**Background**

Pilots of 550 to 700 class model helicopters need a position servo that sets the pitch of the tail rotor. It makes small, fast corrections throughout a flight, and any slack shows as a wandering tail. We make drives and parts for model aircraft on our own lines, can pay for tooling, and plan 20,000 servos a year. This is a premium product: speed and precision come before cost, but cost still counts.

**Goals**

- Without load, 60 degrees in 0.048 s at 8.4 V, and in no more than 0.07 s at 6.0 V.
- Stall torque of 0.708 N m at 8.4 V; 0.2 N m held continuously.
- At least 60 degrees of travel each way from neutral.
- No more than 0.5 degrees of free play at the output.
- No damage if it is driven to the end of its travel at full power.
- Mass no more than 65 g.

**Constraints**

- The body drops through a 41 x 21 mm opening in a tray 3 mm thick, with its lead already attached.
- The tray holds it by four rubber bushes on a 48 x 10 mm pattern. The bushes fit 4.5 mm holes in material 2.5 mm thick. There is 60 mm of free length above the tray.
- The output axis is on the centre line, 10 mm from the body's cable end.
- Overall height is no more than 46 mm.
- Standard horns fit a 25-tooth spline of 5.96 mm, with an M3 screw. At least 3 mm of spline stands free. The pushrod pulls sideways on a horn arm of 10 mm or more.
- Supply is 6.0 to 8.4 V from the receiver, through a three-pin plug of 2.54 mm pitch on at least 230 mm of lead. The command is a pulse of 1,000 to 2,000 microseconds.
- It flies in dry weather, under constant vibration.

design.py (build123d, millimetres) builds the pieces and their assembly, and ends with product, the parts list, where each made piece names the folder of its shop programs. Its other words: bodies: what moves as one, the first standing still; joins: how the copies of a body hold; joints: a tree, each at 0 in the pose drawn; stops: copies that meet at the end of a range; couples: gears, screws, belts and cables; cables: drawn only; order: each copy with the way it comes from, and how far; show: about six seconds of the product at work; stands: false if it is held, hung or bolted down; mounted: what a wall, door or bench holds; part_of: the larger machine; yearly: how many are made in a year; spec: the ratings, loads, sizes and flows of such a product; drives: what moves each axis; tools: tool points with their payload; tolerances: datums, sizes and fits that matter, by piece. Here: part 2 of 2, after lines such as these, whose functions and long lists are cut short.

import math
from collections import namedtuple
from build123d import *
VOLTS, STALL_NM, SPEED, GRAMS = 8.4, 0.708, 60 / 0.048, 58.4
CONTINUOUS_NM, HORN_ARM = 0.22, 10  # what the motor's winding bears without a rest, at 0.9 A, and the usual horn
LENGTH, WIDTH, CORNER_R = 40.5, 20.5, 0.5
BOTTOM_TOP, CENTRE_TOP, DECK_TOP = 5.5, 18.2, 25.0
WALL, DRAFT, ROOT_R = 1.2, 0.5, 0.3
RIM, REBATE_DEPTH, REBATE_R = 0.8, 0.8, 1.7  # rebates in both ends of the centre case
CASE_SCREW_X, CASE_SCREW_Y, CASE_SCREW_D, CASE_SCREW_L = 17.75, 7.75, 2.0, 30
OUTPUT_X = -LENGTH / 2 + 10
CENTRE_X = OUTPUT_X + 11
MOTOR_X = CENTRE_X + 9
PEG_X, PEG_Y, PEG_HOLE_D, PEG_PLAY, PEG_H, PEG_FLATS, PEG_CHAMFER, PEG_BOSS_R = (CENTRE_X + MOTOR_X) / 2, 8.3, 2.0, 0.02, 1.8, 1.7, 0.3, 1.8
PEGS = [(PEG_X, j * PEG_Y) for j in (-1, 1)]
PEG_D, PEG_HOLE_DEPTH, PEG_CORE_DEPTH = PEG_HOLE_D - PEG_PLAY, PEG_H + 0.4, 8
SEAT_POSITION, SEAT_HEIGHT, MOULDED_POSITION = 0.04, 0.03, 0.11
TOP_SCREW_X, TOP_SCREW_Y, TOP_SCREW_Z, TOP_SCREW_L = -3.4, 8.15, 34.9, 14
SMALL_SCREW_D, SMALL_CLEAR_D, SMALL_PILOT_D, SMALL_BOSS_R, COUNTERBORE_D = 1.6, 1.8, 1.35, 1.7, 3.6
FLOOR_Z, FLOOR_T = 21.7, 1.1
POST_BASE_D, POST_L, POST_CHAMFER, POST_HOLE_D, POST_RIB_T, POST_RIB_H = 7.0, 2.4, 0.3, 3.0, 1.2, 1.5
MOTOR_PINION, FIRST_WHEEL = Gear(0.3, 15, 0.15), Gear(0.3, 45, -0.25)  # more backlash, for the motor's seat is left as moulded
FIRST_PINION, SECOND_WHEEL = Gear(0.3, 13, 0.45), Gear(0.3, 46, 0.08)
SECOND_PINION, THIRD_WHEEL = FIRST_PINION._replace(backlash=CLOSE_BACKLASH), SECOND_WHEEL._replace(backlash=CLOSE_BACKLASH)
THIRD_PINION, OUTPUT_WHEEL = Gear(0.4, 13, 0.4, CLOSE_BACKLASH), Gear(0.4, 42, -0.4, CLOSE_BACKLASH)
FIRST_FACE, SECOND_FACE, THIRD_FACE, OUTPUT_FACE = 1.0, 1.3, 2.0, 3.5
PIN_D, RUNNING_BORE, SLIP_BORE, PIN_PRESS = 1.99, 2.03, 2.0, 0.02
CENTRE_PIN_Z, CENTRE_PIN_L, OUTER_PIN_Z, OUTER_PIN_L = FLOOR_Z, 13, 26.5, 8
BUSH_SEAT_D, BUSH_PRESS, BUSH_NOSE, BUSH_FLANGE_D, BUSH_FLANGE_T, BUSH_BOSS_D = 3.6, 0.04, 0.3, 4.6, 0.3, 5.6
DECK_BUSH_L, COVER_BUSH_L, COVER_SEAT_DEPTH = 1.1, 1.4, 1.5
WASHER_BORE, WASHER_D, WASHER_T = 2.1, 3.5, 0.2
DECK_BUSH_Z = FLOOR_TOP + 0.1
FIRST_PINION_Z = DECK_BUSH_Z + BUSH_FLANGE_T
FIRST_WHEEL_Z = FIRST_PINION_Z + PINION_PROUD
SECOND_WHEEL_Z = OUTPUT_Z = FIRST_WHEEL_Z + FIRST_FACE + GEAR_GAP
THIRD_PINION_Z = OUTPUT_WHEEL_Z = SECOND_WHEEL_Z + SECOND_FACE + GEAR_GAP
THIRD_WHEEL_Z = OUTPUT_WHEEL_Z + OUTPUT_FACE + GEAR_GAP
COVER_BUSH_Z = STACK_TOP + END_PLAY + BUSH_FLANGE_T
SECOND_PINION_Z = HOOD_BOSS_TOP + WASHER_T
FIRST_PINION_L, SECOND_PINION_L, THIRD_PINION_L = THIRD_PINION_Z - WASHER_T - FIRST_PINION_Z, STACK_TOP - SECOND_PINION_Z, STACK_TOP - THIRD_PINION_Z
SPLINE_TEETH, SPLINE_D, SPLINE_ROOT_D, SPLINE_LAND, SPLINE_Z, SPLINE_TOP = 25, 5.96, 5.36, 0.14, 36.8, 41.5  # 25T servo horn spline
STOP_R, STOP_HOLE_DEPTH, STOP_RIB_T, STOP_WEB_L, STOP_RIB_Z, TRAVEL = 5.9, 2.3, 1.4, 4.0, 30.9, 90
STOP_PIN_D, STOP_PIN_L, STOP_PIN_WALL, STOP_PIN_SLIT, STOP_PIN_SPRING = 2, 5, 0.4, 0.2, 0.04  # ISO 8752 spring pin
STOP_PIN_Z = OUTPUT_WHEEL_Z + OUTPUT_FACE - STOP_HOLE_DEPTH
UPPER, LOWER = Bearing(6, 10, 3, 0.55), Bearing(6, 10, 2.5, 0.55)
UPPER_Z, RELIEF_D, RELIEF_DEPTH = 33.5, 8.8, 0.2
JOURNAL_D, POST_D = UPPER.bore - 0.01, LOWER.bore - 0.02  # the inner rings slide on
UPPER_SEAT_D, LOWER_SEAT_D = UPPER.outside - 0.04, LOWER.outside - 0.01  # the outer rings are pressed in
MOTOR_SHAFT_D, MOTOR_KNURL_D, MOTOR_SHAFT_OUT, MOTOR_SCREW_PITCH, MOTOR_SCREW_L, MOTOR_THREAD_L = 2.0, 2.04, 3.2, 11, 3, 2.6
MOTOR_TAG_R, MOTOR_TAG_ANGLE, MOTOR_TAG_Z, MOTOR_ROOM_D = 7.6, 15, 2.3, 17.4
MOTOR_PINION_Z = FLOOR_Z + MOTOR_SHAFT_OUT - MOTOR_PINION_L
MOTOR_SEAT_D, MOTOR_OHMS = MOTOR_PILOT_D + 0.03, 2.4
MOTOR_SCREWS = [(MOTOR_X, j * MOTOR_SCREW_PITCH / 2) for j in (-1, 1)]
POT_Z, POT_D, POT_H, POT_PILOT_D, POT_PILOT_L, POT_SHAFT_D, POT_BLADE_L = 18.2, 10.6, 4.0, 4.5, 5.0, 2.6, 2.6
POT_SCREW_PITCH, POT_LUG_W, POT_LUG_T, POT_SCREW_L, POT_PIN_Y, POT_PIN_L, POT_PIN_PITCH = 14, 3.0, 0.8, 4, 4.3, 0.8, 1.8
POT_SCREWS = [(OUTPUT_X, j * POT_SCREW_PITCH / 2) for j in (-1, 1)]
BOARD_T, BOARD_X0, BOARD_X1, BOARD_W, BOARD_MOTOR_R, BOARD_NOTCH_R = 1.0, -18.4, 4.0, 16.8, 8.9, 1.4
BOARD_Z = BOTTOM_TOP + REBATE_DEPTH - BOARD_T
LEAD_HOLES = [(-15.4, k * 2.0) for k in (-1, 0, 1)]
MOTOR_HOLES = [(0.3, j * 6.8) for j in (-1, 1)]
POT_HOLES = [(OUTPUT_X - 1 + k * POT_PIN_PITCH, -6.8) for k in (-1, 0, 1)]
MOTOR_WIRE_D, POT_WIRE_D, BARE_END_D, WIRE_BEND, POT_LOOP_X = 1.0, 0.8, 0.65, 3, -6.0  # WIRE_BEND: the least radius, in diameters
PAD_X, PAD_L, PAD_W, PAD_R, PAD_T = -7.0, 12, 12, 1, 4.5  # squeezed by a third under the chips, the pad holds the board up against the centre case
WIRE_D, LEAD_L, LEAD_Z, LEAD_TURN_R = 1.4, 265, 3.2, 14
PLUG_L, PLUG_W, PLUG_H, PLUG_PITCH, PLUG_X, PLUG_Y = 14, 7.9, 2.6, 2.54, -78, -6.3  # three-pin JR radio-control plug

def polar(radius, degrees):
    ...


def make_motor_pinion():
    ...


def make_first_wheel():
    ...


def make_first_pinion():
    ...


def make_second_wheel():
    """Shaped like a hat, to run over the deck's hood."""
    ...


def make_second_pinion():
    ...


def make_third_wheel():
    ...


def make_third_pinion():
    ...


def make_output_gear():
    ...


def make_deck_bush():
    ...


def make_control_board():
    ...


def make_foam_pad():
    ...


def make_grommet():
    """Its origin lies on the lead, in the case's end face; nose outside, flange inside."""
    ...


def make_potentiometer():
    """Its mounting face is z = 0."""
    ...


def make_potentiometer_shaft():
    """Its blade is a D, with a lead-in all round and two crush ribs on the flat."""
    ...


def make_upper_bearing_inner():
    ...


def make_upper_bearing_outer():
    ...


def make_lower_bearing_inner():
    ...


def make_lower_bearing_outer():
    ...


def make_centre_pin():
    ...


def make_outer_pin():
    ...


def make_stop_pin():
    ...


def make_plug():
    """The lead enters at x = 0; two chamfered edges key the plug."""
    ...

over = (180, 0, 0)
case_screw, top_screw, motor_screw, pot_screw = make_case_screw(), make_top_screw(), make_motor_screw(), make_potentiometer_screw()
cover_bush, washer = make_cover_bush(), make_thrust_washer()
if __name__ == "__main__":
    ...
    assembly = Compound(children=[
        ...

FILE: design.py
        Location((MOTOR_X, 0, MOTOR_PINION_Z)) * make_motor_pinion(),  # Motor pinion-1
        Location((CENTRE_X, 0, FIRST_WHEEL_Z)) * make_first_wheel(),  # First wheel-1
        Location((CENTRE_X, 0, FIRST_PINION_Z)) * make_first_pinion(),  # First pinion-1
        Location((MOTOR_X, 0, SECOND_WHEEL_Z), (0, 0, 180 / SECOND_WHEEL.teeth)) * make_second_wheel(),  # Second wheel-1
        Location((MOTOR_X, 0, SECOND_PINION_Z)) * make_second_pinion(),  # Second pinion-1
        Location((CENTRE_X, 0, THIRD_WHEEL_Z + THIRD_FACE), over) * make_third_wheel(),  # Third wheel-1
        Location((CENTRE_X, 0, THIRD_PINION_Z + THIRD_PINION_L), over) * make_third_pinion(),  # Third pinion-1
        Location((OUTPUT_X, 0, OUTPUT_Z)) * make_output_gear(),  # Output gear-1
        Location((OUTPUT_X - STOP_R, 0, STOP_PIN_Z)) * make_stop_pin(),  # Stop pin-1
        Location((CENTRE_X, 0, CENTRE_PIN_Z)) * make_centre_pin(),  # Centre pin-1
        Location((MOTOR_X, 0, OUTER_PIN_Z)) * make_outer_pin(),  # Outer pin-1
        Location((CENTRE_X, 0, DECK_BUSH_Z), over) * make_deck_bush(),  # Deck bush-1
        *[Location((x, 0, COVER_BUSH_Z)) * cover_bush for x in (CENTRE_X, MOTOR_X)],  # Cover bush
        *[Location((x, 0, z - WASHER_T)) * washer for x, z in ((CENTRE_X, THIRD_PINION_Z), (MOTOR_X, SECOND_PINION_Z))],  # Thrust washer
        Location((OUTPUT_X, 0, UPPER_Z)) * make_upper_bearing_inner(),  # Upper bearing inner-1
        Location((OUTPUT_X, 0, UPPER_Z)) * make_upper_bearing_outer(),  # Upper bearing outer-1
        Location((OUTPUT_X, 0, OUTPUT_Z)) * make_lower_bearing_inner(),  # Lower bearing inner-1
        Location((OUTPUT_X, 0, OUTPUT_Z)) * make_lower_bearing_outer(),  # Lower bearing outer-1
        Location((OUTPUT_X, 0, POT_Z)) * make_potentiometer(),  # Potentiometer-1
        Location((OUTPUT_X, 0, POT_Z)) * make_potentiometer_shaft(),  # Potentiometer shaft-1
        *[Location((x, y, POT_Z - POT_LUG_T), over) * pot_screw for x, y in POT_SCREWS],  # Potentiometer screw
        Location((0, 0, BOARD_Z)) * make_control_board(),  # Control board-1
        Location((PAD_X, 0, WALL)) * make_foam_pad(),  # Foam pad-1
        Location((-LENGTH / 2, 0, LEAD_Z)) * make_grommet(),  # Grommet-1
        Location((PLUG_X, PLUG_Y, 0)) * make_plug(),  # Plug-1
    ])


def wire(diameter, finish, way):
    return {"d": diameter, "finish": finish, "through": [["case", at, heading] for at, heading in way]}


def core_end(k):
    """Where a core of the lead is stripped, under the board."""
    return [LEAD_HOLES[k + 1][0] - (BOARD_Z - LEAD_Z), k * WIRE_D, LEAD_Z]


def lead_wire(k, colour):
    """One core of the flat lead, straight through the grommet and along the floor to the plug."""
    y, lying, back = k * WIRE_D, WIRE_D / 2, -2 * LEAD_TURN_R
    start = -LENGTH / 2
    turn_x = (start + PLUG_X - (LEAD_L - math.pi * LEAD_TURN_R - 5)) / 2
    out, home = [-1, 0, 0], [1, 0, 0]
    return wire(WIRE_D, colour, [
        (core_end(k), out), ([start - 7, y, LEAD_Z], out), ([-42, y, 2.0], [-1, 0, -0.12]), ([-58, y, lying], out), ([turn_x, y, lying], out),
        ([turn_x - LEAD_TURN_R - y, -LEAD_TURN_R, lying], [0, -1, 0]), ([turn_x, back - y, lying], home), ([PLUG_X - 12, PLUG_Y - y, lying], home),
        ([PLUG_X + 1, PLUG_Y - k * PLUG_PITCH, PLUG_H / 2], home)])


def bare_end(k):
    """The core's tinned end, formed to a quarter circle up into its hole in the board."""
    return wire(BARE_END_D, "tin", [(core_end(k), [1, 0.25 * k, 0]), ([*LEAD_HOLES[k + 1], BOARD_Z], [0, 0, 1])])


def motor_wire(j, colour):
    """20 long, from a tag at the far end round the motor's cap to the board."""
    x, y = MOTOR_HOLES[j > 0]
    tag_x, tag_y = polar(abs(y), j * MOTOR_TAG_ANGLE)
    back = [-1, 0, 0]
    return wire(MOTOR_WIRE_D, colour, [([MOTOR_X + tag_x, tag_y, MOTOR_TAG_Z], [-j * tag_y, j * tag_x, 0]), ([MOTOR_X, y, MOTOR_TAG_Z], back),
                                       ([x + BOARD_Z - MOTOR_TAG_Z, y, MOTOR_TAG_Z], back), ([x, y, BOARD_Z], [0, 0, 1])])


def pot_wire(k, colour):
    """29 long, in a loop round the capacitor: it reaches the board while that is held 15 clear of the case."""
    pin_x, pin_z, top = OUTPUT_X + k * POT_PIN_PITCH, POT_Z - POT_H - POT_PIN_L, BOARD_Z + BOARD_T
    hole_x, hole_y = POT_HOLES[1 - k]
    drop, turn = WIRE_BEND * POT_WIRE_D + (1 - k) * (POT_WIRE_D + 0.05), 4
    z, down, out, across, back = pin_z - drop, [0, 0, -1], [1, 0, 0], [0, -1, 0], [-1, 0, 0]
    return wire(POT_WIRE_D, colour, [
        ([pin_x, POT_PIN_Y, pin_z], down), ([pin_x + drop, POT_PIN_Y, z], out), ([POT_LOOP_X, POT_PIN_Y, z], out), ([POT_LOOP_X + turn, POT_PIN_Y - turn, z], across),
        ([POT_LOOP_X + turn, hole_y + turn, z], across), ([POT_LOOP_X, hole_y, z], back), ([hole_x + z - top, hole_y, z], back), ([hole_x, hole_y, top], down)])


def upright(name, x, **more):
    return {"name": name, "type": "hinge", "on": "case", "moves": name, "at": [x, 0, OUTPUT_WHEEL_Z], "axis": [0, 0, 1], **more}


def above(*copies, travel=20):
    return {"put": list(copies), "from": [0, 0, 1], "travel": travel}


def below(*copies, travel=20):
    return {"put": list(copies), "from": [0, 0, -1], "travel": travel}


def seat(x, y, z, diameter, position=SEAT_POSITION):
    return {"at": [x, y, z], "d": diameter, "position": position}


def thrust_face(x, diameter, z):
    return {"at": [x + diameter / 2 + 0.3, 0, z], "place": SEAT_HEIGHT}


MOTOR = "coreless DC motor 17 x 20, 7.4 V, 23800 rpm, stall 8.9 mNm at 3.1 A, 2.4 ohm, knurled shaft"
POT = "servo potentiometer 5k, 220 degrees, with plastic drive blade"
UPPER_BEARING, LOWER_BEARING = "sealed ball bearing MR106-2RS 6 x 10 x 3", "open ball bearing MR106 6 x 10 x 2.5"
NYLON = {"material": "PA6-GF30", "finish": "#1d1d1f plastic"}
STEEL = {"material": "alloy steel 42CrMo4", "finish": "steel"}
HARD = {"material": "bearing steel 100Cr6", "finish": "steel"}
BRASS = {"material": "brass C360", "finish": "brass"}

product = {
    "name": "Digital helicopter tail servo",
    "yearly": 20000,
    "part_of": "model helicopter",
    "stands": False,
    "mounted": ["Top cover-1"],  # in use it is screwed to the frame by its ears
    "pieces": {
        "Top cover": {"folder": "top_cover", **NYLON},
        "Gear deck": {"folder": "gear_deck", **NYLON},
        "Centre case": {"folder": "centre_case", "material": "aluminium 6063-T6", "finish": "#f5c272 anodised aluminium"},
        "Bottom cover": {"folder": "bottom_cover", **NYLON},
        "Label": {"folder": "label", "material": "PET", "finish": "#121212 plastic"},
        "Motor pinion": {"folder": "motor_pinion", **BRASS},
        "First wheel": {"folder": "first_wheel", "material": "aluminium 7075-T6", "finish": "aluminium"},
        "First pinion": {"folder": "first_pinion", **STEEL},
        "Second wheel": {"folder": "second_wheel", **BRASS},
        "Second pinion": {"folder": "second_pinion", **STEEL},
        "Third wheel": {"folder": "third_wheel", **STEEL},
        "Third pinion": {"folder": "third_pinion", **STEEL},
        "Output gear": {"folder": "output_gear", "material": "stainless steel 420", "finish": "stainless steel"},
        "Deck bush": {"folder": "deck_bush", **BRASS},
        "Cover bush": {"folder": "cover_bush", **BRASS},
        "Control board": {"folder": "control_board", "material": "FR4", "finish": "red plastic"},
        "Foam pad": {"folder": "foam_pad", "material": "foam", "finish": "dark grey foam"},
        "Grommet": {"folder": "grommet", "material": "rubber NBR", "finish": "black rubber"},
        "Motor": {"bought": MOTOR, "material": "steel", "finish": "zinc steel", "grams": 16.5,
                  "threads": [{"male": False, "d": SMALL_SCREW_D, "pitch": 0.35, "from": [0, y, 0], "to": [0, y, -MOTOR_THREAD_L]} for _, y in MOTOR_SCREWS]},
        "Motor shaft": {"bought": MOTOR, "material": "steel", "finish": "steel", "grams": 0.5},
        "Potentiometer": {"bought": POT, "material": "PBT-GF30", "finish": "dark green plastic", "grams": 0.9},
        "Potentiometer shaft": {"bought": POT, "material": "acetal (POM)", "finish": "black plastic", "grams": 0.1},
        "Upper bearing inner": {"bought": UPPER_BEARING, **HARD, "grams": 0.25},
        "Upper bearing outer": {"bought": UPPER_BEARING, **HARD, "grams": 0.45},
        "Lower bearing inner": {"bought": LOWER_BEARING, **HARD, "grams": 0.2},
        "Lower bearing outer": {"bought": LOWER_BEARING, **HARD, "grams": 0.4},
        "Centre pin": {"bought": f"hardened and ground steel pin {PIN_D} x {CENTRE_PIN_L}", **HARD, "grams": 0.3},
        "Outer pin": {"bought": f"hardened and ground steel pin {PIN_D} x {OUTER_PIN_L}", **HARD, "grams": 0.2},
        "Thrust washer": {"bought": f"bronze shim washer {WASHER_BORE} x {WASHER_D} x {WASHER_T}", "material": "phosphor bronze", "finish": "bronze", "grams": 0.01},
        "Stop pin": {"bought": f"slotted spring pin {STOP_PIN_D} x {STOP_PIN_L}, ISO 8752", "material": "spring steel", "finish": "blackened steel", "grams": 0.08},
        "Case screw": {"bought": f"cross recess low pan head thread-forming screw 2 x {CASE_SCREW_L}", "material": "steel", "finish": "blackened steel", "grams": 0.6,
                       "threads": [{"male": True, "d": CASE_SCREW_D, "pitch": -0.6, "from": [0, 0, 0], "to": [0, 0, -CASE_SCREW_L]}]},
        "Top screw": {"bought": f"TAPPING 1.6x{TOP_SCREW_L}", "finish": "blackened steel"},
        "Potentiometer screw": {"bought": f"TAPPING 1.6x{POT_SCREW_L}"},
        "Motor screw": {"bought": f"ISO7045 M1.6x{MOTOR_SCREW_L}"},
        "Plug": {"bought": "JR servo plug, 3 crimped contacts at 2.54 mm", "material": "PA6", "finish": "black plastic", "grams": 0.6},
    },
    "bodies": {
        "case": ["Gear deck-1"],
        "output": ["Output gear-1", "Stop pin-1", "Upper bearing inner-1", "Lower bearing outer-1", "Potentiometer shaft-1"],
        "third gear": ["Third wheel-1", "Third pinion-1"],
        "second gear": ["Second wheel-1", "Second pinion-1"],
        "first gear": ["First wheel-1", "First pinion-1", "Thrust washer-1"],
        "rotor": ["Motor shaft-1", "Motor pinion-1"],
    },
    "joins": [
        ["Motor pinion-1", "Motor shaft-1", "press"],
        *[[f"{gear} pinion-1", f"{gear} wheel-1", "press"] for gear in ("First", "Second", "Third")],
        ["Stop pin-1", "Output gear-1", "press"],
        ["Lower bearing outer-1", "Output gear-1", "press"],
        ["Upper bearing outer-1", "Top cover-1", "press"],
        ["Deck bush-1", "Gear deck-1", "press"],
        # The centre pin slips into its two bushes, shut in between the deck's bar and the top cover
        ["Outer pin-1", "Gear deck-1", "press"],
        ["Cover bush-1", "Top cover-1", "press"],
        ["Cover bush-2", "Top cover-1", "press"],
        *[[f"Motor screw-{k}", "Motor-1", "glue"] for k in (1, 2)],  # thread locker
        ["Label-1", "Top cover-1", "glue"],
        ["Foam pad-1", "Bottom cover-1", "glue"],
    ],
    "joints": [upright("output", OUTPUT_X, range=[-TRAVEL, TRAVEL]), upright("third gear", CENTRE_X), upright("second gear", MOTOR_X), upright("first gear", CENTRE_X), upright("rotor", MOTOR_X)],
    "stops": [{"joint": "output", "at": end, "between": ["Stop pin-1", "Top cover-1"]} for end in (-TRAVEL, TRAVEL)],
    "couples": [
        {"follows": "third gear", "drive": "output", "ratio": -OUTPUT_WHEEL.teeth / THIRD_PINION.teeth, "between": ["Third pinion-1", "Output gear-1"]},
        {"follows": "second gear", "drive": "third gear", "ratio": -THIRD_WHEEL.teeth / SECOND_PINION.teeth, "between": ["Second pinion-1", "Third wheel-1"]},
        {"follows": "first gear", "drive": "second gear", "ratio": -SECOND_WHEEL.teeth / FIRST_PINION.teeth, "between": ["First pinion-1", "Second wheel-1"]},
        {"follows": "rotor", "drive": "first gear", "ratio": -FIRST_WHEEL.teeth / MOTOR_PINION.teeth, "between": ["Motor pinion-1", "First wheel-1"]},
    ],
    "drives": [{"joint": "output", "by": ["Motor-1", "Motor shaft-1"], "rated": CONTINUOUS_NM, "peak": STALL_NM, "speed": SPEED, "brake": False}],
    "tools": [{"on": "Output gear-1", "at": [OUTPUT_X, HORN_ARM, SPLINE_TOP], "payload_kg": round(1000 * STALL_NM / HORN_ARM / 9.81, 2)}],
    # Supply: 6.0 to 8.4 V from the receiver, 3.5 A at stall, by the red and brown cores to J1; the orange core brings the command pulse to U1.
    # Logic: 3.3 V, 10 mA, from the regulator U2, for the controller U1 and the potentiometer.
    # Motor: from the H-bridge Q1 to Q4 (5 A) by two 0.25 mm2 wires; C7 and C8 damp the brushes' sparks.
    # Potentiometer: three wires, 3.3 V, wiper to U1's converter, ground.
    "cables": [
        lead_wire(-1, "#6b2f22 plastic"), lead_wire(0, "#e0301e plastic"), lead_wire(1, "#f08a24 plastic"), *[bare_end(k) for k in (-1, 0, 1)],
        motor_wire(-1, "black plastic"), motor_wire(1, "red plastic"),
        pot_wire(-1, "black plastic"), pot_wire(0, "white plastic"), pot_wire(1, "red plastic"),
    ],
    # Meshes and pins are greased. The potentiometer goes in centred, with its wires on it; the board comes with the motor's wires and the lead, grommet and plug on that.
    # The potentiometer's wires are soldered to the board outside the case, and the motor's to its open tags once the board is seated
    "order": [
        {"put": ["Gear deck-1"]},
        above("Deck bush-1", "Outer pin-1"),
        above("Centre pin-1"),
        {"group": "motor", "steps": [{"put": ["Motor-1", "Motor shaft-1"]}, above("Motor pinion-1")]},
        below("@motor"),
        above("Motor screw-1", "Motor screw-2"),
        below("Potentiometer-1", "Potentiometer shaft-1"),
        below("Potentiometer screw-1", "Potentiometer screw-2"),
        {"group": "first", "steps": [{"put": ["First wheel-1"]}, above("First pinion-1")]},
        above("@first"),
        above("Thrust washer-1", "Thrust washer-2"),
        {"group": "second", "steps": [{"put": ["Second wheel-1"]}, above("Second pinion-1")]},
        above("@second"),
        {"group": "output", "steps": [{"put": ["Output gear-1"]}, above("Stop pin-1"), below("Lower bearing inner-1", "Lower bearing outer-1")]},
        above("@output"),
        {"group": "third", "steps": [{"put": ["Third wheel-1"]}, below("Third pinion-1")]},
        above("@third"),
        {"group": "top", "steps": [{"put": ["Top cover-1"]}, below("Cover bush-1", "Cover bush-2"), below("Upper bearing inner-1", "Upper bearing outer-1")]},
        above("@top"),
        above("Top screw-1", "Top screw-2"),
        below("Centre case-1"),
        below("Control board-1"),
        below("Grommet-1"),
        {"group": "bottom", "steps": [{"put": ["Bottom cover-1"]}, above("Foam pad-1")]},
        below("@bottom"),
        below(*[f"Case screw-{k}" for k in range(1, 5)], travel=35),
        above("Label-1", "Plug-1"),
    ],
    "show": [
        {"move": {"output": 60}, "seconds": 1},
        {"move": {"output": -60}, "seconds": 1.5},
        {"move": {"output": 20}, "seconds": 0.5},
        {"move": {"output": -20}, "seconds": 0.5},
        {"move": {"output": 65}, "seconds": 1.5},
        {"move": {"output": 0}, "seconds": 1},
    ],
    "tolerances": {
        "Gear deck": {"datums": [[0, WIDTH / 2 - RIM / 2, DECK_TOP], [PEG_X + PEG_D / 2, -PEG_Y, DECK_TOP + PEG_H / 2], [OUTPUT_X, POST_D / 2, OUTPUT_Z + POST_L / 2]],
                      "features": [*[seat(x, y, DECK_TOP + PEG_H / 2, PEG_D) for x, y in PEGS], seat(OUTPUT_X, 0, OUTPUT_Z + POST_L / 2, POST_D),
                                   seat(CENTRE_X, 0, FLOOR_Z + FLOOR_T / 2, BUSH_SEAT_D), seat(MOTOR_X, 0, OUTER_PIN_Z + 1, PIN_D - PIN_PRESS),
                                   seat(MOTOR_X, 0, FLOOR_Z + FLOOR_T / 2, MOTOR_SEAT_D, MOULDED_POSITION),
                                   thrust_face(OUTPUT_X, POST_D, OUTPUT_Z), thrust_face(CENTRE_X, BUSH_SEAT_D, DECK_BUSH_Z)]},
        "Top cover": {"datums": [[0, WIDTH / 2 - RIM / 2, DECK_TOP], [PEG_X, -PEG_Y, DECK_TOP + PEG_H / 2], [OUTPUT_X, 0, UPPER_Z + UPPER.width / 2]],
                      "features": [*[seat(x, y, DECK_TOP + PEG_H / 2, PEG_HOLE_D) for x, y in PEGS], seat(OUTPUT_X, 0, UPPER_Z + UPPER.width / 2, UPPER_SEAT_D),
                                   *[seat(x, 0, COVER_BUSH_Z + COVER_BUSH_L / 2, BUSH_SEAT_D) for x in (CENTRE_X, MOTOR_X)],
                                   thrust_face(OUTPUT_X, RELIEF_D, UPPER_Z + UPPER.width), *[thrust_face(x, BUSH_SEAT_D, COVER_BUSH_Z) for x in (CENTRE_X, MOTOR_X)]]},
    },
    "spec": {"grams": GRAMS, "volts": VOLTS, "size": [None, None, SPLINE_TOP],
             "loads": [{"joint": "output", "newton_metres": STALL_NM},
                       {"on": "Output gear-1", "newtons": 1000 * STALL_NM / HORN_ARM, "way": [0, 1, 0], "at": [OUTPUT_X, 0, SPLINE_TOP - 1]}]},
}
